**Kick-off: withdrawable air circuit breaker, four poles, 1250 A**

Our switchboard customers need an incoming and tie breaker that one fitter can isolate, test and take out while the busbars stay live. We will build 2,000 a year, each with its cradle. It is a middle-priced product: cost matters, but comes after safety.

**Electrical**
- 690 V, 50 Hz, 1250 A continuous in 40 °C indoor air; at most 250 W of heat.
- Fault level 55 kA at 415 V. It must also carry 40 kA for 1 s, so that breakers downstream clear first.
- IEC 60947-2, category B; 12 kV impulse.
- Overload, short-circuit and earth-fault protection that works without an outside supply.
- 220 V DC battery: remote opening and closing, opening when the battery fails, four changeover signals.

**Fits the board**
- Compartment 400 wide, 400 high and 430 deep, terminals included, with the breaker connected; further out, its front may pass through the door. 55 kg at most.
- Shelf with four M8 holes on 282 x 150.
- Each connection takes two copper bars 40 x 10 with two M12 bolts 40 apart. Poles are 70 apart, neutral on the left; the two rows are 100 apart. The bars may lie flat or stand on edge.
- Earth lug M8. The board's hand crank has a 10 mm hexagon.

**Use**
- Connected, test and disconnected positions; the controls still work in test. At most 15 N m at the crank.
- Without a supply, one person makes it ready to close with at most eight pulls of 100 N. From the battery this takes at most 10 s.
- Closing speed must not depend on the operator. A standing close command closes it once only.
- It must never part from live bars while closed, nor come out ready to close.
- No finger reaches live main contacts, with the breaker in or out (IP20).

## Design

**What the fault level asks**

1. *Design current.* I size for 66 kA, a fifth above the 55 kA asked. The standard's peak factor of 2.2 makes that 145 kA, and this peak loads contacts, latches and shafts.

2. *Copper.* Conductors are 40 x 15, so 1250 A / 600 mm² = 2.1 A/mm². The narrowest section is the flexible one: 28 braids of 14 mm² a pole, 392 mm², 3.2 A/mm². At an estimated 45 µΩ a pole, 3 x 1250² x 45 µΩ = 211 W.

3. *Terminals lie flat.* On edge, a 15 mm pad, two 10 mm bars and an M12 bolt with nut and washers take about 58 mm of the 70 mm pitch. The 12 mm left is under the 14 mm that 12 kV needs. Flat, 70 - 40 leaves 30 mm.

**Contacts that hold on and let go**

4. *Seven fingers a pole.* Constriction blows a contact open with the square of its current, so seven in parallel together see a seventh of the force on a single one. They pivot near their pads, where the current loop presses them on: an estimated 200 N a finger at the peak against 130 N of constriction. The open gap is 26 mm at its narrowest.

5. *Arc and current kept apart.* Each silver-nickel moving pad has a toe that meets the steel horn first and leaves it last. The heel meets a silver-tin-oxide pad and stays clean. The arc runs up into 13 steel splitters; its gas leaves to the rear, away from the operator. Splitters alone could let flame through, so a steel mesh lies under each chute's lid, 12 mm over the splitters, which it could short. It leaves 64% of the lid's slots open; this adds back pressure, so the breaking test must be run with it.

6. *Plug-in clusters.* Thirty silvered copper fingers grip each blade with 25 N apiece. Their cage floats 0.5 mm up and down, so a blade that sits high still meets even force.

**Moving the body past live bars**

7. *Screw, racks, arms and links.* A screw pushing the body directly needs 52 / 1.75 = 30 turns, and a fault's thrust, about 10 kN, would rest on its thread. Instead an M12 screw moves two racks 22.75 mm in 13 turns. They turn a cross shaft 116°, and its arms and links draw the carriages 52 mm. When connected, arm and link lie in line, so the thrust puts no torque on the drive.

8. *Three positions.* A pawl stops the screw when connected, in test and disconnected; a firm push on the crank frees it. In test the body is 40 mm out and its blades stand 25 mm from the clusters. The control contacts part only after about 45 mm, so the controls still work. The lock alone wouldn't tell the operator which position he has reached, so the traveller's index rod comes out through the front beam: 23 mm with two rings when connected, 5 mm with one ring in test, flush when disconnected. A print beside it is to name them, but isn't in the model yet.

9. *Interlocks driven by the movement.* A cradle ramp lifts a feeler that trips a closed breaker 4.3 mm out; the clusters keep full grip for 6.3 mm. A second ramp releases the closing spring as the body leaves on its rails, while the feeler holds the poles open. The body's side plates work the shutters, so an empty cradle stays shut. A hand could still lift them, so each cradle side has an eye for a padlock over the shut lifter. With a 6 mm shackle the lifter rises 2.3 mm at most; the shutters overlap by 1.5 mm, which leaves a gap of 0.8 mm.

**Closing and tripping**

10. *A spring closes it.* The gear motor gives 2 N m x 5.2 rad/s = 10 W. Closing takes about 7 J in some 60 ms, over 100 W, so the energy must be stored. The spring gives (1.22 + 0.33) / 2 kN x 31.7 mm = 25 J.

11. *One camshaft turn charges it.* Each 70° handle stroke advances two ratchet teeth, 60°, so six strokes do it. The cam needs an estimated 7.5 N m: 60 N at a grip 125 mm out. The motor gives 2 x 82/18 = 9.1 N m and takes 5.5 s.

12. *Two latch stages for tripping.* At the peak about 6.9 kN rests on the hook's face. An 8 mm half shaft directly under it would need 6,900 x 0.1 x 4 = 2,800 N mm. An opening latch with a 4 mm load arm and a 63 mm tail cuts the load to 435 N. The shaft then needs an estimated 320 N mm, and the trip actuator's spring gives 390.

13. *One command, one closing.* The close command reaches its half shaft through the nose of a ready bar. The closed toggle, or a turned trip shaft, draws that nose out, and it can't return under a standing command.

14. *Protection feeds itself.* Each sensor has an iron-core winding for power and an air-core winding for measuring, as iron would saturate in a fault.

**How 2,000 a year are made**

- Cradle sides and floor: 3 mm galvanised steel, laser cut and bent; these numbers don't pay for large press tools.
- The mechanism's two side plates: 3 mm S355, laser cut, with their bearings reamed.
- Cluster fingers (480,000 a year) and splitters (104,000): blanked.
- Chute meshes (8,000 a year): cut from woven stainless wire, cemented into the lids.
- Conductors, stabs and terminals: forged copper, milled on their contact faces, then silvered.
- Case halves, carriers and rear wall: pressed SMC, which insulates and doesn't melt. The case parts at the carriers' pivots, so the poles are laid in.
- Front and top covers: moulded PC-ABS V0. Shutters and guard: routed laminate.
- Charging and stop cams, hooks, ratchets and the mechanism's latches: hardened 42CrMo4.
- Bought: gear motor, limit and auxiliary switches, needle and ball bearings, display, magnet, fasteners.

**Order of assembly**

1. Join front angle and floor; fit screw, position lock, racks and cross shaft.
2. Lay poles and sensors into the rear case, bolt on the front half, drop in the chutes.
3. Fit the pole shaft in its split bearings, then the mechanism, built up on its left plate.
4. Add handle, ratchets and motor plate, then control plug, body plates, trip unit and fascia.
5. Fit the rails to the body from below and set it over the base.
6. Fit the rear wall with clusters, terminals and shutters; close the sides.
7. Add beams, roof with terminal row, and top cover.

**Check against the brief**

- Size: met, within 400 x 400 x 430. 355 wide over ear and earth stud, 350 high, 381 deep from fascia to terminal ends when connected, or 393 from the tip of the index rod. Disconnected, the rod is flush and the fascia stands 52 mm further out, which makes 433, so it needs the opening in the door.
- Mass: met by estimate, 47 kg of the 55 allowed.
- One fitter taking the body out: to be tested. It is an estimated 26 kg, with a hole for a hoist in each side.
- Shelf, earth lug and crank: met, with holes on 282 x 150, an M8 stud and a 10.1 mm hexagon socket.
- Bars: met, with M12 holes 40 apart, poles 70 and rows 100 apart, and neutral on the left. But if they end 20 mm past the bolt hole, they clear the terminal's screw heads by only 0.3 mm, so the pad's holes must move further out; the depth allows it.
- 1250 A in 40 °C air, and heat: to be tested; 211 W estimated.
- 55 kA breaking, 40 kA for 1 s and the rest of IEC 60947-2: to be tested.
- 12 kV: to be tested. Straight across, an earthed washer is 14 mm from a rear terminal and a side plate's tab 11 mm from a stab, each with moulding between.
- Crank: to be tested. At 6.5 kN and friction of 0.12, thread and thrust face take about 7 + 6 = 13 N m.
- Three positions, with controls live in test: met; test is at 40 mm, and the control contacts part at about 45 mm.
- Hand charging: six strokes, met; 60 N, to be tested. While the battery is dead, the undervoltage release still blocks closing, so ready to close without a supply is missed. Opening on battery failure brings this with it; a question to the buyer: is a charged spring enough until the battery is back?
- Motor charging: 5.5 s at rated speed, to be tested under load.
- Closing speed free of the operator: met, the spring sets it.
- Single closing and both interlocks: to be tested.
- IP20: to be tested. The shut shutters overlap the guard's windows by at least 1.5 mm.
- Protection without supply, remote control and battery failure: to be tested. Four changeovers: met.
- Cost: not costed.

Also open before release:
- The closing spring has unground ends and runs only about 3 mm off solid, less than EN 13906 asks. Its coils, or the room for them, must change until it keeps that distance.
- The undervoltage circuit is always on and may reach 100 °C on its board, or 113 °C at 110% of its supply. Whether board and parts last at that heat has to be worked out; if not, the circuit needs a larger cooling area.
- The earth combs keep their force only in mill-hardened strip. The model names just beryllium copper, so the temper must be added.

design.py (build123d, millimetres) builds the pieces and their assembly, and ends with product, the parts list, where each made piece names the folder of its shop programs. Its other words: bodies: what moves as one, the first standing still; joins: how the copies of a body hold; joints: a tree, each at 0 in the pose drawn; stops: copies that meet at the end of a range; loops: pins that close a linkage; couples: gears, screws, belts and cables; followers: pushed along until they touch; springs: their two ends; cables: drawn only; order: each copy with the way it comes from, and how far; show: about six seconds of the product at work; stands: false if it is held, hung or bolted down; mounted: what a wall, door or bench holds; bends: pressed aside as the other moves; yearly: how many are made in a year; spec: the ratings, loads, sizes and flows of such a product; drives: what moves each axis; tools: tool points with their payload; harnesses: wires and cables with their ends, holds and runs, cut to length; fills: oil, gas, sand, potting or vacuum in a vessel, not drawn. Part 1 of 8:

FILE: design.py
"""Four-pole withdrawable air circuit breaker, 1250 A, in its cradle: racked in, open and charged."""
import math
from contextlib import contextmanager

from build123d import *


# x = 0 is the cradle's middle, y = 0 the front edge of its side plates. Points of linkages are (y, z),
# and their angles count from +y toward +z.


def polar(centre, r, angle):
    return (centre[0] + r * math.cos(math.radians(angle)), centre[1] + r * math.sin(math.radians(angle)))


def heading(a, b):
    return math.degrees(math.atan2(b[1] - a[1], b[0] - a[0]))


def turned(point, centre, angle):
    return polar(centre, math.dist(point, centre), heading(centre, point) + angle)


def elbow(a, ra, b, rb, hand):
    """The pin that two links from a and b share."""
    d = math.dist(a, b)
    return polar(a, ra, heading(a, b) + hand * math.degrees(math.acos((ra ** 2 + d ** 2 - rb ** 2) / (2 * ra * d))))


def spaced(count, pitch, middle=0):
    return [middle + (k - (count - 1) / 2) * pitch for k in range(count)]


# ---------------------------------------------------------------- sizes: general
ORIGIN = (0, 0)
SIDES = (-1, 1)
SHEET = 3  # steel plates, and their inner bend radius
WALL = 2.5  # thermoplastic covers
DRAFT, DEEP_DRAFT, SHUT_OFF = 0.6, 1.2, 4
CLEAR = {3: 3.4, 4: 4.5, 5: 5.5, 6: 6.6, 8: 9}  # clearance holes
CLINCH = {4: 5.4, 5: 6.4}  # holes for self-clinching nuts
PRESS = 0.03  # a made shaft over its hole
PLAY = 0.06  # a running shaft under its hole
GRIP = 0.02  # a hole under the bought pin that is pressed into it
POLE_PITCH = 70
POLES, PHASES = spaced(4, POLE_PITCH), ("N", "L1", "L2", "L3")
MID = POLES[2]  # middle of fascia, beam and mechanism
BUTTON_X = (MID - 18, MID + 18)  # open, close
ROWS = LOW_Z, UP_Z = (115, 215)  # terminal rows
BAR_W, BAR_T = 40, 15  # conductors

# ---------------------------------------------------------------- sizes: cradle
HALF_W, HEIGHT = 159, 350
INNER = HALF_W - SHEET
SLOPE_Y, BROW_Z, TOP_Y, LIP_Z = 51, 339.5, 220, 328
BACK_Y, BACK_Z = 235, (35.5, 285)
TABS, TAB_ROOM = ((90, 112), (244, 266)), 0.75  # bent in to take the rear wall
TAB_X, TAB_SCREW_X, TAB_Y = 136, 144, BACK_Y + 2 * SHEET
FOOT_X, FOOT_Y = 128, 34
FLOOR_Z = 2 * SHEET
MOUNT_HOLES = [(141, 60), (141, 210)]  # for M8 into the switchboard's shelf
FLOOR_SCREWS = [(139, 42), (139, 223)]
ANGLE_X, ANGLE_Y, ANGLE_H, ANGLE_FOOT = 176, 14, 34, 16
ANGLE_SCREWS = [(x, 23.5) for x in (-110, -24, -10, 74, 88, 120)]
EAR_SLOT = (166, 169.5, 5, 30.5)
BEAM_HALF, BEAM_Y, BEAM_Z = 105, -24.5, (1, 34)
NEUTRAL_BEAM_X, NEUTRAL_BEAM_Y = -140, -14
BEAM_EAR_X, BEAM_EAR_Y, BEAM_SEAT_Y = 150, 4, 11
BEAM_SCREW_X, BEAM_SCREW_Z = (-144.5, -74.5, 144.5), (8.5, 26.5)
COVER_HOLES = [(s * 142, y) for s in SIDES for y in (81, 209)]
WIRE_ENTRY, WIRE_ENTRY_D, WIRE_BORE = (53, 322), 35, 28  # in the right side plate; 23 control wires of 1.5 mm2 fill 26% of it
BRACKET_Y, BRACKET_Z, BRACKET_T = (70, 217), 336, 2
TOP_STUDS, TOP_SLIDE = [(24, 320), (200, 320)], 8  # the top is set down behind its place and slid onto the studs
SKIRT_EDGE = ((8, LIP_Z), (SLOPE_Y, HEIGHT - 8))  # where the top cover's side skirts rise
ROOF_Y, ROOF_T, ROOF_SCREWS = (90, 200), 4, [(s * 142, y) for s in SIDES for y in (104, 188)]
HOOD_X, HOOD_Y, HOOD_SCREWS = 132.5, (102, 218), [(s * POLE_PITCH, y) for s in SIDES for y in (116, 188)]
EARTH_STUD = (205, 30)
EARTH_LEAF_Y, EARTH_LEAF_Z, EARTH_LEAF_T = (74, 92, 125), (182, 242), 0.8  # its end, root and crest; its edges
EARTH_LEAF_STUDS, EARTH_CLAMP_T = [(82, z) for z in spaced(2, 30, sum(EARTH_LEAF_Z) / 2)], 1.5

# rails and carriages
RAIL_X, RAIL_Z, RAIL_END, RAIL_TAB_X = 149.6, (66.5, 132), 233, 169.5
RAIL_TRAVEL, LIFT_OFF = 160, 40
RAIL_STUDS, RAIL_ROLLER_D, ROLLER_STUD_D = [(18, 89), (60, 89)], 16, 8
CARRY_PINS, CARRY_HEAD_D = [(70, 122), (160, 122)], 14
CARRIAGE_X, CARRIAGE_Z = 152.8, (38, 100)
CARRIAGE_STUDS = [(26, 52), (172, 143)]
STUD_D = 10
KNOB_X, KNOB_Z, KNOB_D, KNOB_LIFT = 160, 119, 8.5, 5.5
LATCH_PIVOT, LATCH_X, LATCH_T = (100, 107.5), CARRIAGE_X, SHEET
LATCH_SWING = round(math.degrees(math.atan((KNOB_LIFT + 0.5) / LATCH_PIVOT[0])), 1)
LATCH_HOOK, LATCH_DEPTH, LATCH_RAKE = (22, 34), (4.3, 3.6), (7, 10)  # the tooth's two flanks stand square to the pivot, so no load lifts it
LATCH_BACK, LATCH_TAIL, LATCH_ANCHOR = (60.5, 130), (140, 106), (140, 127)  # the rear corner of its high back; the ends of its spring
LATCH_STOP = (15, LATCH_BACK[1] + 0.3 + ROLLER_STUD_D / 2)

# The blades enter the greased clusters with 2.3 to 3 kN: 5 to 6.5 kN on screw and racks, and 10 to 13 N m at the crank.
# The racking block takes the screw's thrust and bears the cross shaft between its pinions, so that force stays out of floor and front angle.
SCREW_Z, SCREW_D, SCREW_PITCH, CRANK_HOLE = 17.5, 12, 1.75, 16
TRAVELLER_Y, TRAVELLER_TOP, STOP_PLAY = (20.4, 40.4), FLOOR_Z + 20.1, 0.25
SCREW_HEAD_D, SCREW_BUSH_D, SCREW_LEAD_IN, SCREW_STOP_Y = 15, 18, 0.5, TRAVELLER_Y[0] - STOP_PLAY
SCREW_RELIEF_D, SCREW_THREAD_Y = 9.4, SCREW_STOP_Y + 3  # thread relief to DIN 76 B
CROSS_SHAFT, CROSS_D = (130, 23), 12
RACKING_ARM, RACKING_LINK, LINK_STUD_Z = 33, 45, 46  # connected, arm and link lie in line: a fault's 10 kN put no torque on the drive
DEAD_CENTRE = math.degrees(math.asin((LINK_STUD_Z - CROSS_SHAFT[1]) / (RACKING_ARM + RACKING_LINK)))
ARM_PIN, LINK_STUD = (polar(CROSS_SHAFT, r, DEAD_CENTRE) for r in (RACKING_ARM, RACKING_ARM + RACKING_LINK))
RACKING_ARM_X = 146.3
RACK_MODULE, RACK_PINION_TEETH, RACK_W, RACK_SCREW_HOLE = 1.25, 18, 14, 6.1
RACK_PINION_R = RACK_MODULE * RACK_PINION_TEETH / 2
RACK_TOP = CROSS_SHAFT[1] - RACK_PINION_R + RACK_MODULE
RACK_X, RACK_GAPS = (MID - 25, MID + 25), [CROSS_SHAFT[0] + k * math.pi * RACK_MODULE for k in range(-8, 3)]
TEST_TURN, CRANK_TURN = 10 * 360, 13 * 360  # from connected to test, and to disconnected
NUT_TRAVEL = SCREW_PITCH * CRANK_TURN / 360
SCREW_END, SCREW_TAIL_D, SCREW_TAIL_L = TRAVELLER_Y[1] + NUT_TRAVEL + STOP_PLAY, 9, 14
SPOOL_PIN_Y = SCREW_END + SCREW_TAIL_L / 2
CROSS_SWING = math.degrees(NUT_TRAVEL / RACK_PINION_R)
ARM_PIN_OUT = turned(ARM_PIN, CROSS_SHAFT, CROSS_SWING)
RACK_TRAVEL = LINK_STUD[0] - ARM_PIN_OUT[0] - math.sqrt(RACKING_LINK ** 2 - (ARM_PIN_OUT[1] - LINK_STUD_Z) ** 2)
PINION_HUB_D, PINION_HUB_L = 19, 10  # the hubs point outward
PINION_PINS = [x + s * (RACK_W + PINION_HUB_L) / 2 for x, s in zip(RACK_X, SIDES)]
SPOOL_HUB_D, SPOOL_D, SPOOL_NECK_D, SPOOL_FLANGE, SPOOL_PLAY = 16, 22, 10, 5, 0.2
FORK_Y, RACKING_BLOCK_END, RACKING_BLOCK_HALF = (96, 108), 149, RACK_X[1] - MID - RACK_W / 2 - 0.2
RACKING_BLOCK_SCREWS = [(x, y) for x in spaced(2, 24, MID) for y in (sum(FORK_Y) / 2, RACKING_BLOCK_END - 6)]
WRAPPED_BUSH_D, WRAPPED_BUSH_L = 14, 15
SOCKET_AF, SOCKET_Y = 10.1, (BEAM_Y + 7, BEAM_Y + 19)
PILLOW_X, PILLOW_W, PILLOW_FOOT = 139, 14, 10
PILLOW_SCREWS = [(PILLOW_X, CROSS_SHAFT[0] + s * 17) for s in SIDES]

# position lock, inside the beam
# The lock's points are (u, v) from the screw's axis, with u through the ring's notch.
LOCK_ANGLE, LOCK_Y, LOCK_STROKE = -45, (0.5, 2.5), 4  # the notch's way from +x, the pawl's faces, the plunger's stroke
LOCK_RING_D, LOCK_RING_Y, LOCK_FLAT_Y, LOCK_NOTCH_R, LOCK_TOOTH = 22, (-4.5, 5), -0.8, 8.8, 4
LOCK_PIVOT, INDEX_ROD, INDEX_D, INDEX_RISE, INDEX_CONE = (11.5, 24.5), (7.6, 14.4), 5, 1.1, 1.3
LOCK_TAIL = polar(LOCK_PIVOT, 12, -LOCK_ANGLE)
LOCK_ANCHOR = polar(LOCK_TAIL, 21, -55 - LOCK_ANGLE)
LOCK_PIN_Y, LOCK_BORE = -1, 8.3
LOCK_PLUNGER_Y, SOCKET_FLOOR = (SOCKET_Y[1] - LOCK_STROKE, LOCK_PIN_Y + 3), 17

# rear wall, plug-in contacts and shutters
RIM_Y, BOSS_Y, BOSSES = 252.5, 261.5, ((77, 121), (235, 281.5))
WEB_Y = (243, 249)
SHROUD_Y, POCKET_W, POCKET_H = 197, 50, 73
STAB_Y, STAB_BOSS, TERMINAL_SQUARE = 220, 44, 28
STAB_FLANGE_T, STAB_FLANGE_H, STAB_SCREWS = 8, 70, [(0, v) for v in spaced(2, 60)]  # two M6 clamp the flange to the wall
JOINT_Y = WEB_Y[1] + 0.2  # the terminal's screws clamp copper on copper
TERMINAL_FLANGE, TERMINAL_PAD, TERMINAL_CORNER = 10, 87, 12
TERMINAL_BOLTS = spaced(2, 40, TERMINAL_FLANGE + TERMINAL_PAD - 40)
TERMINAL_HOLES = [(u, v) for u in spaced(2, TERMINAL_SQUARE) for v in spaced(2, TERMINAL_SQUARE)]
# 30 fingers a cluster, each on the blade with 25 N: a contact drops 0.15 V at 55 kA and 0.33 V at 145 kA peak, and silver melts at 0.37 V.
JAW_T, JAWS, JAW_Y, JAW_BACK = 2.5, spaced(15, 2.6), (199.5, 234), 17.5
JAW_ROW, COMB_T, COMB_REACH, COMB_SET = JAWS[-1] + JAW_T / 2, 0.8, 10.5, 0.43  # half a row's width; how far the leaves are bent back
CAGE_T, CAGE_WINDOW, CAGE_SCREWS = 2, (10.5, 21), [(-12, 0), (12, 0)]
CAGE_THREAD, CAGE_THREAD_L, CAGE_SHOULDER, CAGE_FLOAT = 4, 7, 6, 0.5
GUARD_SCREWS = [(x, 165) for x in (-105, 0, 105)]
SHUTTER_Y, SHUTTER_H, SHUTTER_OPEN, SHUTTER_DROP = 191.8, 36, 9, 20
LIFTER_X, LIFTER_Y, LIFTER_EAR_Z, LIFTER_GUIDES = 141, 193.8, 162, (80, 180)
GUIDE_THREAD, GUIDE_THREAD_L = 3, 3.5  # shoulder screws of lifters and feeler
SHUTTER_RIVETS, SHUTTER_POST_X, SHUTTER_SPRING_Y, SHUTTER_SPRING_Z = (7, 21), 132, 202, (199, 255)
SHUTTER_X, SHUTTER_RIVET_X = 141.5, 137.7  # the body plates' horns pass 2.5 outside the shutters
HORN_CREST_Y, HORN_SLOPE = 214.5, 47  # the shutters fall as the blades leave them, and are shut 0.3 before the test position
PADLOCK_EYE, PADLOCK_Y, PADLOCK_D = (145, 290), 190.8, 8  # bent out of each side plate; above the rear wall a shackle has room behind it

# control terminals
WAY_PITCH = 8.5
WAYS = spaced(30, WAY_PITCH)
USED_WAYS = [WAYS[way - 1] for way in (*range(1, 13), 14, 15, *range(22, 31))]  # empty ways keep the 24 V at 14 and 15 13 mm from the rest
BLOCK_Y, BLOCK_Z, WAY_RIVET_Y, WAY_SCREW_Y = (62, 101), (323, 327.5), 66, 75.5
RIB_Y, RIB_Z, HEEL_Y, CONTACT_END = (38.5, 80.5), (315, 339), 44, 78.5
BLOCK_SCREWS = [(x, ROOF_Y[0] + 6) for x in POLES]
STRIP_Y, STRIP_Z, STRIP_W, STRIP_TAG, STRIP_PEG_Y, PLUG_Z = (40, 89), 319, 4, 20.5, 70, 314.2
TAG_W, STRIP_T, TAG_BARB = 2.8, 0.8, 0.4  # a tab DIN 46244 A 2.8 x 0.8, 7.6 long under its barbs; 4.9 of creepage from barb to barb
TAG_Y, TAG_Z = STRIP_Y[0] + STRIP_T / 2, STRIP_Z - STRIP_TAG
BARRIER_Y, BARRIER_TOP = (35.5, 37.5), LIP_Z - 1.5
PLUG_SCREWS = [(x, 293) for x in (-118, -22, 118)]

# ---------------------------------------------------------------- sizes: case and poles
CASE_X, CASE_Z = 144, (42, 300)
CASE_FRONT, CASE_SPLIT, CASE_BACK, CASE_WALL = 88, 140, 186, 10
CHAMBER_W, CHAMBER_Z = 56, 90
CELLAR_Z = (48, 85)
CASE_BOLTS = [(x, z) for x in (-138, -70, 0, 70, 138) for z in (165, 280)] + [(-138, 60), (138, 60)]
BODY_PLATE_T, BODY_PLATE_SCREWS = 2, [(y, z) for y in (118, 162) for z in (72, 250)]
BODY_PLATE_NOTCH = (126, 66.5)  # behind and below this corner the racking arm swings
BACK_COVER_SCREWS = [(x, z) for x in (-70, 70) for z in (150, 250)]
TIP_Y, TIP_TAPER = 214, (4.5, 1)  # rear ends of the conductors; the clusters keep their full grip for 6.3 mm of travel
UP_HEAD_Y, UP_HEAD_Z, UP_SCREW_Z = 164, 236, 230
LOW_HEAD_Y, LOW_HEAD_Z, LOW_SCREW_Z = (150, 160), 92, 99
SHELF_Y, SHELF_Z = 137.5, (117.5, 125)  # the lower head reaches over the carrier's hub, and takes the braids
BAR_SCREWS = (-11, 11)
PAD_T, PAD_H = 2, 10
TOE_Z, TOE_T = (230, 236), 1.5  # the moving pad's arcing toe meets the horn 0.8 before its heel meets the fixed pad, and lifts 1 off as the pole closes
SENSOR_Y, SENSOR_W, SENSOR_H, SENSOR_WALL, CORE_LIMB = 166, 62, 46, 1.2, (15.5, 5.5)
CORE_T, MEASURING_Z = 3, (9.8, 15.8)  # above the floor of the sensor's case
SENSOR_LID_Z = 18.8
DUCT_Y, DUCT_Z, DUCT_PORT = 178.5, (83, 92), (-59, -27, 58)  # the sensors' leads run under the back cover; the sides and sill of their port into a cellar
SENSOR_EXIT = 20  # from the pole's middle
CARRIER_PIVOT, CARRIER_PIN, CARRIER_SWING = (140, 108), (123, 182), 16
CARRIER_BACK, CARRIER_BEAM = (131, 135), (142, 195)  # behind the lug the back is a beam that reaches this y, up to this z
LUG_EYE, LUG_BUSH_D = 9.5, 12  # the bush spreads the pole link's 7 kN at 145 kA peak to 97 MPa
BUFFER_X, BUFFER_W, BUFFER_Z = 18, 13, (178, 198)  # where the carrier's back meets its buffers
# The fingers pivot near their pads: at 145 kA peak the loop force presses each pad on with 200 N, against 130 N of constriction force.
FINGER_PIVOT, FINGER_PIN_D, FINGER_T, FINGERS, FINGER_WIPE = (154, 190), 8, 5, spaced(7, 5.2), 8.2
FINGER_FRONT, FINGER_TAIL, FINGER_TAIL_Y = 148, 160, (143, 163.5)
BRAID_D, BRAIDS = 5, spaced(4, 5.1, 10.25)  # 14 mm2 each, 392 a pole; from the front edge of shelf and tail
FINGER_SPRING_Z, FINGER_SPRING_L, SHIELD_T = (203, 210), 13.5, 0.5
CHUTE_Y, CHUTE_W, CHUTE_L, CHUTE_Z = 137, 54, 76, 247
CHUTE_PLATES, SPLITTER_T, SPLITTER_W, SPLITTER_Z = spaced(15, 4.5), 1.5, 48, (252, 290)
CHUTE_SCREWS = [(0, -44), (0, 44)]
MESH_WIRE, MESH_PITCH = 0.5, 2.5

# ---------------------------------------------------------------- sizes: mechanism
FRAME_GAP = 64
FRAME_X = (MID - FRAME_GAP / 2 - SHEET, MID + FRAME_GAP / 2 + SHEET)  # outer faces
FRAME_FEET, FOOT_REACH = ((138, 182), (230, 282)), 19
FOOT_SCREWS, STRAP_SCREW = [(11, z) for z in (147, 173, 240, 272)], (23, 150)  # from the plate's outer face
STRAP_W, STRAP_T, STRAP_BOLT = 20, 2.5, (71, STRAP_SCREW[1])  # earth straps from the mechanism to the body plates
SPIGOT_D, SPIGOT_L = 7, 2.5  # the spacers' ends, in reamed holes
FRAME_SPACERS, SPRING_STUD = [(-8, 284), (-6, 52), (74, 290)], (-10, 236)
LINK_T, LEVER_T, LINK_GAP, EYE, PIN_D = 3, 6, 0.3, 7, 6
LINK_X = (-LEVER_T / 2 - LINK_GAP - LINK_T, LEVER_T / 2 + LINK_GAP)  # a pair of links astride a lever
POLE_SHAFT, POLE_SHAFT_D, POLE_JOURNAL, POLE_PLAY = (70, 205), 20, 18, 0.3  # the play takes up weld bow and the moulded seats' errors
BEARINGS, BEARING_W, BEARING_CAP_T, BEARING_SCREWS = (-88, -14, 88), 12, 16.2, (-14, 14)  # an outer pole's 7 kN at 145 kA peak load its journal to 250 MPa
POLE_ARM, POLE_HUB, POLE_LINK = 28, 15, 31
CARRIER_PIN_OPEN = turned(CARRIER_PIN, CARRIER_PIVOT, CARRIER_SWING)
POLE_PIN = elbow(POLE_SHAFT, POLE_ARM, CARRIER_PIN_OPEN, POLE_LINK, -1)
POLE_SWING = heading(POLE_SHAFT, elbow(POLE_SHAFT, POLE_ARM, CARRIER_PIN, POLE_LINK, -1)) - heading(POLE_SHAFT, POLE_PIN)
MAIN_PIN, SPRING_EYE, SPRING_LEVER_X = polar(POLE_SHAFT, 20, heading(POLE_SHAFT, POLE_PIN) - 30), turned(POLE_PIN, POLE_SHAFT, -54), 7
# The toggle pushes the hook with 1.8 kN when closed, 4.1 kN at 66 kA and 7.5 kN at 145 kA peak; the latch then rests on the trip shaft with 105, 240 and 435 N.
HOOK_PIVOT, HOOK_PIN, HOOK_R, HOOK_CORNER = (36, 222), (12.6, 180), 43.5, 0.8
PIVOT_SHAFT, LATCH_SHAFT, HOOK_SHAFT = (10, 8), (12, 8), (14, 12)  # seat and journals; the hook's is bent with 750 MPa at the peak, and yields at 1250
SHORT_LINK, LONG_LINK, LINK_WAIST = 28, 38, ((2, EYE), (8.6, 3.6, 5.3), (22, EYE))
KNEE = elbow(HOOK_PIN, SHORT_LINK, MAIN_PIN, LONG_LINK, -1)
KNEE_CLOSED = elbow(HOOK_PIN, SHORT_LINK, turned(MAIN_PIN, POLE_SHAFT, POLE_SWING), LONG_LINK, 1)  # past centre
TOGGLE_SWING = heading(HOOK_PIN, KNEE_CLOSED) - heading(HOOK_PIN, KNEE)
KNEE_STOP = turned((HOOK_PIN[0] + 12, HOOK_PIN[1] + EYE + PIN_D / 2), HOOK_PIN, heading(HOOK_PIN, KNEE_CLOSED))
KNEE_TRIPPED = elbow(HOOK_PIVOT, math.dist(HOOK_PIVOT, KNEE_CLOSED), MAIN_PIN, LONG_LINK, -1)
HOOK_SWING = heading(HOOK_PIVOT, KNEE_CLOSED) - heading(HOOK_PIVOT, KNEE_TRIPPED)
LATCH_ROLLER_D, LATCH_AXLE_D, LATCH_ROLLER_W = 14, 5, 2.8
OPEN_LATCH, OPEN_LATCH_PIN = (16, 268), (HOOK_PIVOT[0] + LATCH_ROLLER_D / 2, 264)
CLOSE_LATCH, CLOSE_LATCH_X, CLOSE_LATCH_SLOPE = (-6, 124), 14, 22
TRIP_SHAFT, CLOSE_SHAFT, RELEASE_D, RELEASE_TURN, PADDLE_BORE = (-4, 208), (-4, 164), 8, 18, 8.05
BALL_BEARING_D, BALL_BEARING_W, BALL_RACE_D, PUSH_FIT = 16, 5, 10.6, 0.01  # bearing 688, for the trip shaft
BALL_SEAT_D = BALL_BEARING_D + 0.02  # retaining compound holds the thin ring: a press fit would make it run tight
CAMSHAFT, CAM_T, STOP_NOSE = (30, 98), 8, 22
CAM_BASE = 11.5
# The charging cam's track: degrees behind the roller's place when charged, and radius
CAM_TRACK = (*zip(range(25, 301, 25), (CAM_BASE, 13.8, 16.8, 20, 22.8, 25.1, 27.1, 28.9, 30.5, 32, 33.4, 34.7)), (320, 35.6), (335, 36), (350, 35.5))
CAM_TIP = (364, 34.85)
DRIVE_PIVOT, DRIVE_SWING, DRIVE_T, DRIVE_GAP = (74, 128), 30, 5, 17
FRAME_PIVOTS = ((HOOK_SHAFT[1], HOOK_PIVOT), (LATCH_SHAFT[1], OPEN_LATCH), (PIVOT_SHAFT[1], CLOSE_LATCH), (PIVOT_SHAFT[1], DRIVE_PIVOT),
                (BALL_SEAT_D, TRIP_SHAFT), (RELEASE_D, CLOSE_SHAFT))
# Charged, the push pin stands clear of the folded toggle, so that the hook can swing back under its latch.
PUSH_PIN, ROLLER, SPRING_PIN = polar(DRIVE_PIVOT, 53, 154.8), polar(DRIVE_PIVOT, 40, -93), polar(DRIVE_PIVOT, 62, -84)
ROLLER_D, NEEDLE_D, NEEDLE_W = 16, 12, 10
SPRING_BAR, HEAD_COLLAR, SEAT_COLLAR, CLOSING_SPRING_D = (173, 68), 19, 9, 32
TAPPET_L, SEAT_GUIDE = 80, (50, 67)
CLOSING_SPRING_L = round(SPRING_BAR[0] - SPRING_PIN[0] - HEAD_COLLAR - SEAT_COLLAR, 1)
OPENING_SPRING_X, LOOP_GROOVE = 20.1, 2.4
OPENING_SPRING_L = round(math.dist(SPRING_EYE, SPRING_STUD) - 8.1, 1)
POST_D, RETURN_SPAN, PAWL_SPAN = 3, 44, 20  # spring posts, and how far apart they stand
HOOK_POST, OPEN_LATCH_POST, CLOSE_LATCH_POST = (28, 251), (OPEN_LATCH[0], 282), (-15, 121)
HOOK_ANCHOR, OPEN_LATCH_ANCHOR = polar(HOOK_POST, RETURN_SPAN, 166), polar(OPEN_LATCH_POST, RETURN_SPAN, -6)
CLOSE_LATCH_ANCHOR, CLOSE_LATCH_STOP = polar(CLOSE_LATCH_POST, RETURN_SPAN, -90), (1.5, 113)
CLOSE_LATCH_PLAY = 0.25  # to its stop: unloaded, the latch stands clear of its half shaft, which can then turn back
CLOSE_LATCH_REST = round(math.degrees(CLOSE_LATCH_PLAY / (CLOSE_LATCH[1] - CLOSE_LATCH_STOP[1])), 1)
FLAG_PIVOT, FLAG_R, FLAG_SWING = (8, 150), 36, 18
POSITION_FORK = turned(turned(SPRING_EYE, POLE_SHAFT, POLE_SWING), FLAG_PIVOT, FLAG_SWING)  # far ends of the flags' tails
CHARGE_FORK = turned(turned(PUSH_PIN, DRIVE_PIVOT, -DRIVE_SWING), FLAG_PIVOT, -FLAG_SWING)
RATCHET_TEETH, RATCHET_R, RATCHET_FACE, RATCHET_RAKE = 12, (17, 21), 100, 3
HANDLE_IDLE = 5  # the hand ratchet's teeth stand so many degrees ahead, so that the handle's pawl drops in at the end of each return
PAWL_R, PAWL_LEAD, PAWL_TAIL, PAWL_T = 29, 38, 37, 3
HANDLE_PAWL, HOLDING_PAWL, MOTOR_PAWL = (RATCHET_FACE - PAWL_LEAD + a for a in (0, 180, -60))
HANDLE_X, HANDLE_TOP, HANDLE_SWING, HANDLE_RIBS = (72.2, 81), 233, 70, spaced(4, 23, 172)
HANDLE_NECK, HANDLE_WEB = (42, 126), 35  # radius and angle; the web that runs on from it covers the guard's window
PAWL_STUD = polar(CAMSHAFT, PAWL_R, HOLDING_PAWL)
HANDLE_LUG, HANDLE_REST = polar(CAMSHAFT, 20, -10), (-6, 222)
HANDLE_ANCHOR = polar(HANDLE_LUG, RETURN_SPAN + 1.5, -82)
HANDLE_STOP = turned(polar(polar(CAMSHAFT, *HANDLE_NECK), 11 + STUD_D / 2, 216), CAMSHAFT, HANDLE_SWING)
RATCHET_X, RATCHET_T, GEAR_X, GEAR_W = (81.2, 85.2), 5, 95.4, 7
GEAR_MODULE, GEAR_TEETH, PINION_TEETH = 1, 82, 18
GEAR_RATIO = GEAR_TEETH / PINION_TEETH
MOTOR_AXIS = polar(CAMSHAFT, GEAR_MODULE * (GEAR_TEETH + PINION_TEETH) / 2, -45)
MOTOR_HOLES = [(u, v) for u in (-15, 15) for v in (-13, 35)]
MOTOR_PLATE_X, MOTOR_SPACERS = (102.6, 106.6), [(8, 52), (42, 162), (44, 260)]
COIL_Y, COIL_L, COIL_AXIS, COIL_STROKE, COIL_EARS, HOLDING_R, WINDING_R = 2, 34, 14, 9, (-15.5, 15.5), 7.5, 9.4
CORE_L, ACTUATOR_CORE_L, CORE_FLOOR = 15, 20, 3  # the fixed cores of releases and trip actuator, and the floor of their spring pockets
COIL_RUN_UP = 3  # the shunt release stands so much further back, and meets its paddle at speed, with the gap down to 6
SHUNT_Z, CLOSING_COIL_Z, STRIKER_Z = 228, 136, 241  # strikers: undervoltage release and trip actuator
# The trip actuator has one flux path: yoke, ring magnet, core, plunger, yoke. The magnet parts core and yoke, and the cup inside it is brass.
# 79 uWb through the core's face of 48 mm2 hold the plunger with 52 N, and with 40 N at 85 C over a gap of 0.05; its spring presses with 22 N.
# The winding lets it go at 300 ampere-turns, and the trip unit's pulse gives 790, or 630 warm.
YOKE_T, ACTUATOR_YOKE_T, ACTUATOR_D, ACTUATOR_WINDING_R, SPRING_CUP_D = 2, 2.5, 10, 8.2, 7.5
MAGNET_BORE, MAGNET_D, MAGNET_T = 8, 18, 3
CORE_FLANGE_Z = (ACTUATOR_YOKE_T + MAGNET_T, ACTUATOR_YOKE_T + MAGNET_T + 4)
ACTUATOR_BOBBIN_Z = (CORE_FLANGE_Z[1], COIL_L - ACTUATOR_YOKE_T - 0.5)
RESET_TIP, RESET_R = (COIL_Y + COIL_L + 3, STRIKER_Z + 3), 2
PLUNGER_PAD_T, ACTUATOR_STROKE = 1.5, 8.5  # the hook's swing moves the tip 0.7 further, into two pads
RESET_GROOVE = RESET_TIP[0] + RESET_R + 2 * PLUNGER_PAD_T + ACTUATOR_STROKE - COIL_STROKE - COIL_Y - COIL_L
RELEASE_BOARD, RELEASE_BOARD_W, RELEASE_BOARD_H, PILLAR_L = (85, 221), 41, 120, 12  # on the right body plate
RELEASE_BOARD_HOLES = [(u, v) for u in (4.5, RELEASE_BOARD_W - 4.5) for v in spaced(2, RELEASE_BOARD_H - 9)]
CHANNELS = {"UNDERVOLTAGE": 28, "SHUNT": 0, "CLOSE": -28}  # where each lies on the board
FEELER_Y, FEELER_GUIDES, FEELER_TOE, FEELER_LIFT = 10, (56, 246), (81, 35), 5
HEEL_R, HEEL_ANGLE = 15, -35
FEELER_PIN = polar(polar(TRIP_SHAFT, HEEL_R, HEEL_ANGLE), 2.1 + POST_D / 2, -75)
FEELER_X, KEEPER_X, BALL_KEEPER_X = FRAME_X[0] - 1.7, FRAME_X[0] + SHEET + 1.7, FRAME_X[0] + BALL_BEARING_W + 1.7  # cross pins that locate the half shafts
HOLDING_PAWL_X, SHORT_PAWL_X = 86, 81.9
COIL_X, UNDERVOLTAGE_X = MOTOR_PLATE_X[1] + COIL_AXIS, MOTOR_PLATE_X[0] - COIL_AXIS
TRIP_PADDLES = [(BUTTON_X[0], -90), (BUTTON_X[1], 90), (UNDERVOLTAGE_X, 90), (COIL_X, 90)]  # x, and the way each points
RELEASE_SPRING_X, RELEASE_SPRING_Y = 47, 11
# Ready to close: close button and closing coil turn the command shaft, whose jaw reaches the closing half shaft's wing only through the ready bar's nose.
# The closed toggle draws the nose out, and so does the trip shaft, 7 degrees before it trips: open button, releases, trip actuator, feeler.
# The nose can't go back under a jaw that is held down, so one command closes the breaker once.
WING_X, WING_T, WING_R, WING_HUB, WING_FOOT, SPIGOT_BORE = (52, 59.9), 4, 11.5, 11, (11, -100.5), 5
CLOSE_STOP = polar(polar(CLOSE_SHAFT, 10, WING_FOOT[1]), (WING_T + POST_D) / 2, WING_FOOT[1] + 90)
CLOSE_LEVER_X, CLOSE_LEVER_W, CLOSE_JAW, COMMAND_PIN_X = 63.5, 6.6, (14, 9), FRAME_X[1] + 1.7
COMMAND_ANCHOR = (RELEASE_SPRING_Y, CLOSE_SHAFT[1] + PAWL_SPAN)
READY_PIVOT, READY_X, READY_SWING, READY_SLIDE = (14, 212), (57.5, 61, 66.8), 22, 4  # its faces, and the end of its boss
READY_NOSE = ((5.5, 168.5), (8.5, 170.5))  # the rounds that wing and jaw meet, each after 0.5 of play
READY_ANKLE, READY_POST, READY_TRIP_PEG, READY_KNEE_PEG = (18, 167), (16.5, 184), (-7.6, 234), (38, 187)
READY_ELBOW = turned(elbow(READY_PIVOT, 22, HOOK_PIVOT, HOOK_SHAFT[0] / 2 + 3, -1), READY_PIVOT, -READY_SWING)
READY_ANCHOR = polar(READY_POST, PAWL_SPAN, 122)
FLAG_X = (FRAME_X[0] + SHEET + 1.2, MID + DRIVE_GAP / 2 + DRIVE_T + 0.5)
FLAG_SLEEVES = [(FLAG_X[0] + WALL + 0.1, FLAG_X[1] - 0.2), (FLAG_X[1] + WALL + 0.3, FRAME_X[1] - SHEET - 0.2)]
RAMP_SCREWS, RAMP_Y, RAMP_NOSE = [(-16, 54), (-16, 70)], (42, 81), (6, ANGLE_H + 0.4)  # the ramps' noses reach over the front angle
DISCHARGE_PIVOT, DISCHARGE_X, DISCHARGE_ARM, CLOSE_HEEL = FRAME_SPACERS[1], 52.6, 4.5, 11
DISCHARGE_KNEE, DISCHARGE_NECK, DISCHARGE_TIP = (-9.3, 93), (8, 124.5), (CLOSE_SHAFT[0] + 4.6, CLOSE_SHAFT[1] - CLOSE_HEEL)
DISCHARGE_STOP = turned((DISCHARGE_PIVOT[0] + 14, DISCHARGE_PIVOT[1] - DISCHARGE_ARM - POST_D / 2), DISCHARGE_PIVOT, heading(DISCHARGE_PIVOT, DISCHARGE_KNEE))
DISCHARGE_ROLLER_D, DISCHARGE_SEAT = 12, 14
DISCHARGE_ROLLER = (FEELER_TOE[0], FEELER_TOE[1] + DISCHARGE_ROLLER_D / 2)
DISCHARGE_RAMP_X, DISCHARGE_RAMP_Y, DISCHARGE_RAMP_SCREWS = DISCHARGE_X - 0.3 - SHEET / 2, (64, 88), [(24, 70), (24, 82)]
CAM_SEAT, CAM_PLAY, CAM_FLAT = 14, 0.1, 6  # the cams' bore, the camshaft's play in it, and its flat from the axis
CAM_SPACER_BORE, CAM_SPACER_D, CAM_SPACER_L = 14.5, 18, 7.9
CLOSING_BUFFER_D, CLOSING_BUFFER_L = 29, 11
GUARD_R, GEAR_GUARD_X, GEAR_GUARD_SCREWS = (43, 13), 81.6, [(30, 148), (82.5, 84), (23, 48.5)]
GUARD_WINDOWS = [(41, 50, 140), (38, 50, 170), (27, 50, 178), (41.5, 230, 286)]  # radius, from, to: for the handle's pawl and the holding pawls
SWITCH_CAM_X, SWITCH_CAM_R, SWITCH_NOTCH = 57.9, 16, (145, 174, 194)  # the notch: top and foot of its ramp, and its step
LIMIT_SWITCH, LIMIT_PRESSED = (CAMSHAFT[0] - SWITCH_CAM_R - 9, CAMSHAFT[1] + 6.3), 1.75
LIMIT_HOLES = [(5.15, 11.1), (-5.15, -11.1)]
AUX_Y, AUX_Z, AUX_SCREWS = (43, 61), (150, 183), [(52, 156), (52, 177)]
AUX_TAB_PITCH, AUX_TAB_L = 6, 7
AUX_TABS = [(x, y) for x in spaced(4, 12, 31) for y in spaced(3, AUX_TAB_PITCH, sum(AUX_Y) / 2)]

# ---------------------------------------------------------------- sizes: fascia and trip unit
FACE_Y, HEAD_Y, BAND_Y, FLANGE_Y = -26.5, -24.5, -34.5, 35
NOSE_HALF, FASCIA_Z, FASCIA_X = 99.3, (37.2, 325.5), 146
NOSE_TOP_Y = 4  # behind it the nose is open at the top
STEP_Z, COVE_Z, COVE = 280.5, (251, 268), 1.6
BAND_X, BAND_Z = (-6, 70.5), (50, 58, 273.5)
SLOT = (70.5, 82, 50, 263.5)
FIELD_HALF, BUTTON_FIELD, LABEL_FIELD, FIELD_DEPTH = 30.5, (141, 198), (75.5, 115), 2
BUTTON_Z, BUTTON_D, BUTTON_TRAVEL, WELL_Y = 186, 18.6, 7, -17
FLAG_WINDOW_W, FLAG_WINDOW_Z = 18, (150.5, 160)
SEAM_X, SEAM_Z, SEAM_GAP, SEAM_SKIRT_Z = (-73.5, -76.5), (218.5, 221.5), 1.4, 270
STANDOFF_L, SHORT_STANDOFF_L = 45, 40
POST_Y = CASE_FRONT - STANDOFF_L
NEUTRAL_SCREW = (-139, 209)
FASCIA_WELLS, FASCIA_EARS = [(139, 185), (139, 262)], [(-84, 60), (-84, 262)]
UNIT_X, UNIT_WINDOW_W, UNIT_WINDOW_Z = -33, 46.6, (63, 247.5)
UNIT_W, UNIT_Z, UNIT_Y, BOARD_Y = 52, (59, 250.5), -21.7, -20
UNIT_EARS, UNIT_SCREWS = [(UNIT_X, 52), (UNIT_X, 258)], [(UNIT_X, 71), (UNIT_X, 240)]
UNIT_SCREW_Y, BOARD_RIBS = BOARD_Y + 5.4, [(UNIT_X + s * 22, z) for s in SIDES for z in (107, 159, 211)]
SUPPLY_PLUG, SENSOR_PLUGS = 222, spaced(2, -10, 95)  # on the board: for 24 V and actuator; for the measuring and the supply windings
PANEL_Y = FACE_Y + 1
DISPLAY_W, DISPLAY_Z = 32.5, (176, 227.5)
KEY, KEY_X = 9, spaced(4, 11.6, UNIT_X)
KEYS = [(x, z) for z in (113.5, 100) for x in KEY_X] + [(KEY_X[-1], 159)]
LAMPS = [(x, z) for z in (147.3, 138.6) for x in spaced(5, 10, UNIT_X)] + [(x, 159.7) for x in spaced(3, 13.4, -39.6)]

# ---------------------------------------------------------------- sizes: wiring
GROMMET_BORE, GROMMET_HOLE, GROMMETS = 10, 13, [(-8, 270), (56, 158)]  # in the left and the right frame plate; plugs and receptacles pass them
WIRE_NOTCH = (32, 58, 272)  # in the right frame plate's top edge, under ways 23 and 24
P_CLIP_BORE, P_CLIP_T, P_CLIP_W, P_CLIP_EAR = 10, 1, 7, 5  # the screw lies so far outside the bore
AUX_CLIP_Y = CASE_FRONT - SHORT_STANDOFF_L - 2 * P_CLIP_T
AUX_LOOM = (-71, AUX_CLIP_Y + P_CLIP_T + P_CLIP_BORE / 2)  # where it runs down
AUX_CLIPS = [(AUX_LOOM[0] + P_CLIP_BORE / 2 + P_CLIP_EAR, z) for z in (228, 170)]
MOTOR_LOOM_Y, TIE_HOLE, TIE_SPAN = 53, 3.5, 6.5  # two holes in the right frame plate make a bridge for a cable tie 2.5
OUTER_TIES, INNER_TIES = [(MOTOR_LOOM_Y, z) for z in (246, 190)], [(MOTOR_LOOM_Y, 116), (28, 56), (32, 138), (-6, 138)]
SENSOR_PORT, SENSOR_PORT_D = (UNIT_X, 63), 13  # in the front case, just over the trip unit's lower standoff
# Sockets Micro-Fit 3.0 with panel ears (Molex 43020), snapped into the trip unit's case: columns, the wall that the ears take, and the seat inside it
SOCKET_PITCH, SOCKET_H, SOCKET_BACK, SOCKET_MOUTH, SOCKET_EAR = 3, 6.9, 8, 8.9, 2
SOCKETS = {"Supply socket": (2, 2.5, (UNIT_X + 14.5, 12, UNIT_Z[1] - 2.75)), "Actuator socket": (1, 2.5, (UNIT_X - 14.5, 12, UNIT_Z[1] - 2.75)),
           "Sensor socket": (8, 2.05, (UNIT_X, POST_Y - 2, 126))}
RELEASE_INLET, RELEASE_OUTLETS = (19, 54.5), (47.3, -17.2, -47.3)  # headers: one stands near the board's top, three lie along its front edge

OUTLET_U, OUTLET_PEG = RELEASE_BOARD_W - 9, 4.32  # the first pins of these three, and from there to the peg: Molex 43045 and 43650, flush with the edge
INLET_PINS = [f"{channel}_{pole}" for pole in ("LINE", "MINUS") for channel in reversed(CHANNELS)]
OUTLET_PINS = dict(zip(CHANNELS, (("HOLD", "DRAIN", "RETURN", "PLUS"), ("HOLD", "DRAIN", "MINUS", "PLUS"), ("DRAIN", "PLUS"))))
PULL_AMPS, TAPED_LEAD = 3.9, 8  # a release's pulse; how far a coil's leads lie under its tape
FRAME_BOND, MOTOR_BOND = (6, 279), (6, 261)  # earth screws in right frame plate and motor plate
LUG_T, LUG_L, LUG_BORE, LOCK_WASHER = 0.8, 12, 2.3, (4.3, 8, 0.5)

# ---------------------------------------------------------------- sketches and features
X, Y, Z = Plane.YZ, Plane.XZ, Plane.XY  # sketches on them are in (y, z), (x, z) and (x, y)


def flat(pivot):
    """The plane of a flat piece that is sketched in (y, z) and has its origin at its pivot."""
    return Plane(origin=(-pivot[0], -pivot[1], 0), x_dir=(1, 0, 0), z_dir=(0, 0, 1))


def outline(*corners):
    """A polygon; a third number rounds that corner."""
    points = [c[:2] for c in corners]
    if sum(a[0] * b[1] - a[1] * b[0] for a, b in zip(points, points[1:] + points[:1])) < 0:
        points.reverse()
    with BuildSketch() as sketch:
        Polygon(*points, align=None)
        for u, v, r in (c for c in corners if len(c) > 2 and c[2]):
            fillet(sketch.vertices().sort_by_distance((u, v, 0))[0], r)
    return sketch.sketch


def rect(u0, u1, v0, v1, r=0):
    return outline((u0, v0, r), (u1, v0, r), (u1, v1, r), (u0, v1, r))


def rects(w, h, *centres, r=0):
    with BuildSketch() as sketch:
        with Locations(*(centres or [ORIGIN])):
            RectangleRounded(w, h, r) if r else Rectangle(w, h)
    return sketch.sketch


def discs(d, *centres):
    with BuildSketch() as sketch:
        with Locations(*(centres or [ORIGIN])):
            Circle(d / 2)
    return sketch.sketch


def hexagons(across_flats, *centres):
    with BuildSketch() as sketch:
        with Locations(*(centres or [ORIGIN])):
            RegularPolygon(across_flats / 2, 6, major_radius=False, rotation=30)
    return sketch.sketch


def dee(d, over_flat):
    """A round with one flat, toward +u."""
    with BuildSketch() as sketch:
        Circle(d / 2)
        with Locations((over_flat, 0)):
            Rectangle(d, d, mode=Mode.SUBTRACT)
    return sketch.sketch


def arm(*eyes):
    """Rounds (point, radius), each joined to the next by their tangents: a lever, link or slot."""
    with BuildSketch() as sketch:
        for (a, ra), (b, rb) in zip(eyes, eyes[1:]):
            way, off = heading(a, b), math.degrees(math.acos((ra - rb) / math.dist(a, b)))
            with BuildLine():
                ThreePointArc(polar(a, ra, way + off), polar(a, ra, way + 180), polar(a, ra, way - off))
                Line(polar(a, ra, way - off), polar(b, rb, way - off))
                ThreePointArc(polar(b, rb, way - off), polar(b, rb, way), polar(b, rb, way + off))
                Line(polar(b, rb, way + off), polar(a, ra, way + off))
            make_face()
    return sketch.sketch


def slot(w, start, du, dv):
    return arm((start, w / 2), ((start[0] + du, start[1] + dv), w / 2))


def sector(centre, r, start, end):
    with BuildSketch() as sketch:
        with BuildLine():
            ThreePointArc(*(polar(centre, r, a) for a in (start, (start + end) / 2, end)))
            Polyline(polar(centre, r, end), centre, polar(centre, r, start))
        make_face()
    return sketch.sketch


def bent(t, r, *path):
    """The section of a strip t thick along its middle line, bent at the inner radius r."""
    ways = [heading(a, b) for a, b in zip(path, path[1:])]
    left, right = [], []
    for point, before, after in zip(path, ways[:1] + ways, ways + ways[-1:]):
        turn = (after - before + 180) % 360 - 180
        reach = t / 2 / math.cos(math.radians(turn / 2))
        left.append((*polar(point, reach, before + turn / 2 + 90), turn and (r if turn > 0 else r + t)))
        right.append((*polar(point, reach, before + turn / 2 - 90), turn and (r + t if turn > 0 else r)))
    return outline(*right, *left[::-1])


def gear(module, teeth, backlash=0.1):
    """Involute teeth of 20 degrees, the first on +u."""
    pitch_r, pressure = module * teeth / 2, math.radians(20)
    base, root, tip = pitch_r * math.cos(pressure), pitch_r - 1.25 * module, pitch_r + module
    radii = [max(base, root) + (tip - max(base, root)) * k / 4 for k in range(5)]
    at_base = (math.pi * module / 2 - backlash) / (2 * pitch_r) + math.tan(pressure) - pressure
    half = [math.degrees(at_base - math.tan(math.acos(base / r)) + math.acos(base / r)) for r in radii]
    step = 360 / teeth
    with BuildLine(mode=Mode.PRIVATE) as tooth:
        for s in SIDES:
            Spline(*(polar(ORIGIN, r, s * h) for r, h in zip(radii, half)))
            if base > root:
                Line(polar(ORIGIN, root, s * half[0]), polar(ORIGIN, base, s * half[0]))
        ThreePointArc(*(polar(ORIGIN, tip, h) for h in (-half[-1], 0, half[-1])))
        ThreePointArc(*(polar(ORIGIN, root, h) for h in (half[0], step / 2, step - half[0])))
    with BuildSketch() as sketch:
        make_face([edge.rotate(Axis.Z, k * step) for k in range(teeth) for edge in tooth.edges()])
    return sketch.sketch


def pad(plane, start, end, *sketches, draft=0, edge=0, mode=Mode.ADD):
    """Extrudes sketches from one coordinate to another; with draft they narrow toward the end, and edge rounds the rim there."""
    if plane is Y:
        start, end = -start, -end
    faces = [f if f.normal_at().Z > 0 else -f for sketch in sketches for f in sketch.faces()]
    with BuildPart(mode=Mode.PRIVATE):
        solids = [extrude(f, abs(end - start), taper=draft, mode=Mode.PRIVATE).solid() for f in faces]
    if edge:
        solids = [s.fillet(edge, s.faces().sort_by(Axis.Z)[-1].edges()) for s in solids]
    add([plane.offset(start) * (s if end > start else s.mirror(Plane.XY)) for s in solids], mode=mode)


def cut(plane, start, end, *sketches, draft=0, edge=0):
    pad(plane, start, end, *sketches, draft=draft, edge=edge, mode=Mode.SUBTRACT)


def lathe(*corners, mode=Mode.ADD):
    """Revolves a profile of (radius, z) about z."""
    add(revolve(Plane.XZ * outline(*corners), Axis.Z, mode=Mode.PRIVATE), mode=mode)


def shaft(start, *steps, edge=0.4):
    """Turns a stepped shaft along z, each step (diameter, up to z), with chamfered ends."""
    corners, z = [(0, start), (steps[0][0] / 2 - edge, start)], start + edge
    for d, end in steps:
        corners += [(d / 2, z), (d / 2, end)]
        z = end
    r = corners.pop()[0]
    lathe(*corners, (r, z - edge), (r - edge, z), (0, z))


def countersink(m, *places):
    """Seats for the heads of ISO 10642 screws."""
    with Locations(*places):
        lathe((0, 0), (1.12 * m, 0), (0, -1.12 * m), mode=Mode.SUBTRACT)


def other_hand(piece):
    with BuildPart() as part:
        mirror(piece, Plane.YZ)
    return part.part


def sleeve(bore, d, length):
    with BuildPart() as part:
        pad(Z, 0, length, discs(d))
        cut(Z, 0, length, discs(bore))
    return part.part


def coil_spring(outer, wire, length):
    return sleeve(outer - 2 * wire, outer, length)


RIGHT, LEFT, REAR, FRONT, UP, DOWN = (1, 0, 0), (-1, 0, 0), (0, 1, 0), (0, -1, 0), (0, 0, 1), (0, 0, -1)


def across(x, point=ORIGIN, angle=0, way=1):
    """The place of a piece whose z runs along x, its origin at (y, z), its own x turned by angle."""
    return Plane(origin=(x, *point), x_dir=(0, *polar(ORIGIN, 1, angle)), z_dir=(way, 0, 0)).location


def aim(point, way, x_dir=None):
    """The place of a piece whose z points that way."""
    return Plane(origin=point, x_dir=x_dir or (REAR if way[0] else RIGHT), z_dir=way).location


def swung(pivot, angle):
    return Pos(0, *pivot) * Rot(angle, 0, 0) * Pos(0, -pivot[0], -pivot[1])


def in_lock(point, y):
    """Where a point of the position lock lies in the cradle."""
    u, v = turned(point, ORIGIN, LOCK_ANGLE)
    return MID + u, y, SCREW_Z + v


def pawl_post(angle):
    """Where the spring of the pawl that pivots at that angle is anchored."""
    return polar(polar(CAMSHAFT, PAWL_TAIL, angle), PAWL_SPAN + 1, angle + 112)


# ---------------------------------------------------------------- standard parts
HEADS = {"ISO4762": {3: (5.5, 3), 4: (7, 4), 5: (8.5, 5), 6: (10, 6)}, "ISO7380": {4: (7.6, 2.2), 5: (9.5, 2.75)},
         "ISO7045": {3: (5.6, 2.4), 4: (8, 3.1)}, "TAPPING": {2.9: (5.5, 2.4), 3.5: (6.6, 2.9), 4.2: (8, 3.5)}}
CLIPS = {2.3: (6, 0.6), 4: (9, 0.7), 5: (11, 0.7), 6: (12, 0.7), 8: (16, 1)}
NUTS = {4: (7, 3.2), 5: (8, 4.7), 8: (13, 6.8)}
WASHERS, WIDE_WASHER = {5: (5.3, 10, 1), 8: (8.4, 16, 1.6)}, (5.3, 15, 1.2)
CASE_BUSH_D, CASE_BUSH_L, CLAMP_WASHER_T = 8, 7, 0.8
CONICAL_T, BUSH_D, PLAIN_BUSH_D, PLAIN_BUSH_L, WELD_STUD_L, FLANGE_SCREW_L = 0.7, 18, 14, 6, 8, 16


def make_screw(standard, m, length):
    tip = [(0.1 * m, -length), (m / 2, 0.8 * m - length)] if standard == "TAPPING" else [(0.39 * m, -length), (m / 2, 0.11 * m - length)]
    with BuildPart() as part:
        if standard == "ISO10642":
            lathe((0, -length), *tip, (m / 2, -0.62 * m), (1.12 * m, 0), (0, 0))
            cut(Z, -0.44 * m, 0, hexagons(0.6 * m))
        else:
            d, h = HEADS[standard][m]
            rim, crown = {"ISO4762": (0.9, 0.9), "ISO7380": (0.3, 0.5)}.get(standard, (0.5, 0.62))
            lathe((0, -length), *tip, (m / 2, 0), (d / 2, 0), (d / 2, rim * h), (crown * d / 2, h), (0, h))
            if standard in ("ISO4762", "ISO7380"):
                cut(Z, 0.45 * h, h, hexagons((0.8 if standard == "ISO4762" else 0.6) * m))
            else:
                cut(Z, 0.45 * h, h, rects(0.9 * m, 0.22 * m), rects(0.22 * m, 0.9 * m))
    return part.part


def make_flange_screw():
    with BuildPart() as part:
        lathe((0, -FLANGE_SCREW_L), (2.35, -FLANGE_SCREW_L), (3, 0.65 - FLANGE_SCREW_L), (3, 0), (6.8, 0), (6.8, 1.2), (5, 1.2), (2.8, 3.3), (0, 3.3))
        cut(Z, 1.2, 3.3, hexagons(4))
    return part.part


def make_nut(m):
    with BuildPart() as part:
        with BuildSketch():
            RegularPolygon(NUTS[m][0] / 2, 6, major_radius=False)
            Circle(m / 2, mode=Mode.SUBTRACT)
        extrude(amount=NUTS[m][1])
    return part.part


def make_clinch_nut(m):
    shank, body = CLINCH[m] / 2, {4: 7.9, 5: 8.7}[m] / 2
    with BuildPart() as part:
        lathe((m / 2, -0.9), (shank, -0.9), (shank, 0), (body, 0), (body, 2), (m / 2, 2))
    return part.part


def make_washer(bore, d, t):
    with BuildPart() as part:
        lathe((bore / 2, 0), (d / 2, 0), (d / 2, t), (bore / 2, t))
    return part.part


def make_insert(m, length):
    with BuildPart() as part:
        lathe((m / 2, 0), (m / 2 + 0.5, 0), (m / 2 + 0.5, -length), (m / 2, -length))
    return part.part


def make_case_bush():
    """Self-tapping, M8 x 1 outside and M5 inside; about 4 kN pull it out of the case."""
    with BuildPart() as part:
        shaft(-CASE_BUSH_L, (CASE_BUSH_D, 0))
        cut(Z, -CASE_BUSH_L, 0, discs(5))
    return part.part


def make_terminal_screw():
    """M3 x 6 with a captive square clamp washer, from the washer's underside."""
    with BuildPart() as part:
        pad(Z, 0, CLAMP_WASHER_T, rects(5.8, 5.8, r=0.5))
        add(Pos(0, 0, CLAMP_WASHER_T) * make_screw("ISO7045", 3, 6))
    return part.part


def make_needle_bearing():
    with BuildPart() as part:
        shaft(-NEEDLE_W / 2, (NEEDLE_D, NEEDLE_W / 2))
        cut(Z, -NEEDLE_W, NEEDLE_W, discs(8.02))
    return part.part


def make_outer_ring():
    with BuildPart() as part:
        shaft(0, (BALL_BEARING_D, BALL_BEARING_W), edge=0.3)
        cut(Z, 0, BALL_BEARING_W, discs(BALL_RACE_D + 0.1))
    return part.part


def make_inner_ring():
    return sleeve(RELEASE_D, BALL_RACE_D, BALL_BEARING_W)


def make_dowel(d, length):
    with BuildPart() as part:
        shaft(0, (d, length), edge=d / 10)
    return part.part


def make_spring_pin(d, length):
    with BuildPart() as part:
        shaft(0, (d, length), edge=d / 10)
        cut(Z, 0, length, discs(0.6 * d), rect(0, d, -0.06 * d, 0.06 * d))
    return part.part


def make_conical_washer():
    """For M6, drawn pressed flat."""
    with BuildPart() as part:
        lathe((3.2, 0), (5, 0), (5, CONICAL_T), (3.2, CONICAL_T))
    return part.part


def make_clip(groove):
    d, t = CLIPS[groove]
    with BuildPart() as part:
        pad(Z, 0, t, discs(d))
        cut(Z, 0, t, discs(groove), rect(0, d, -0.4 * groove, 0.4 * groove))
    return part.part


def make_rivet(d, grip):
    with BuildPart() as part:
        lathe((0, 0.6 * d), (0.55 * d, 0.42 * d), (0.875 * d, 0), (d / 2, 0), (d / 2, -grip),
              (0.875 * d, -grip), (0.55 * d, -grip - 0.42 * d), (0, -grip - 0.6 * d))
    return part.part


def make_bush():
    with BuildPart() as part:
        shaft(-5, (BUSH_D, 0), (24, 3))
        cut(Z, -5, 3, discs(12))
    return part.part


def make_plain_bush():
    with BuildPart() as part:
        shaft(0, (PLAIN_BUSH_D, PLAIN_BUSH_L))
        cut(Z, 0, PLAIN_BUSH_L, discs(10))
    return part.part


MICROSWITCH_L = 27.8  # body length
MICROSWITCH_H = 15.9  # body height
MICROSWITCH_T = 10.3  # body thickness
MICROSWITCH_HOLE = 3.1  # mounting holes
MICROSWITCH_HX = 22.2  # holes' distance along the body
MICROSWITCH_HY = 10.3  # holes' distance across the body
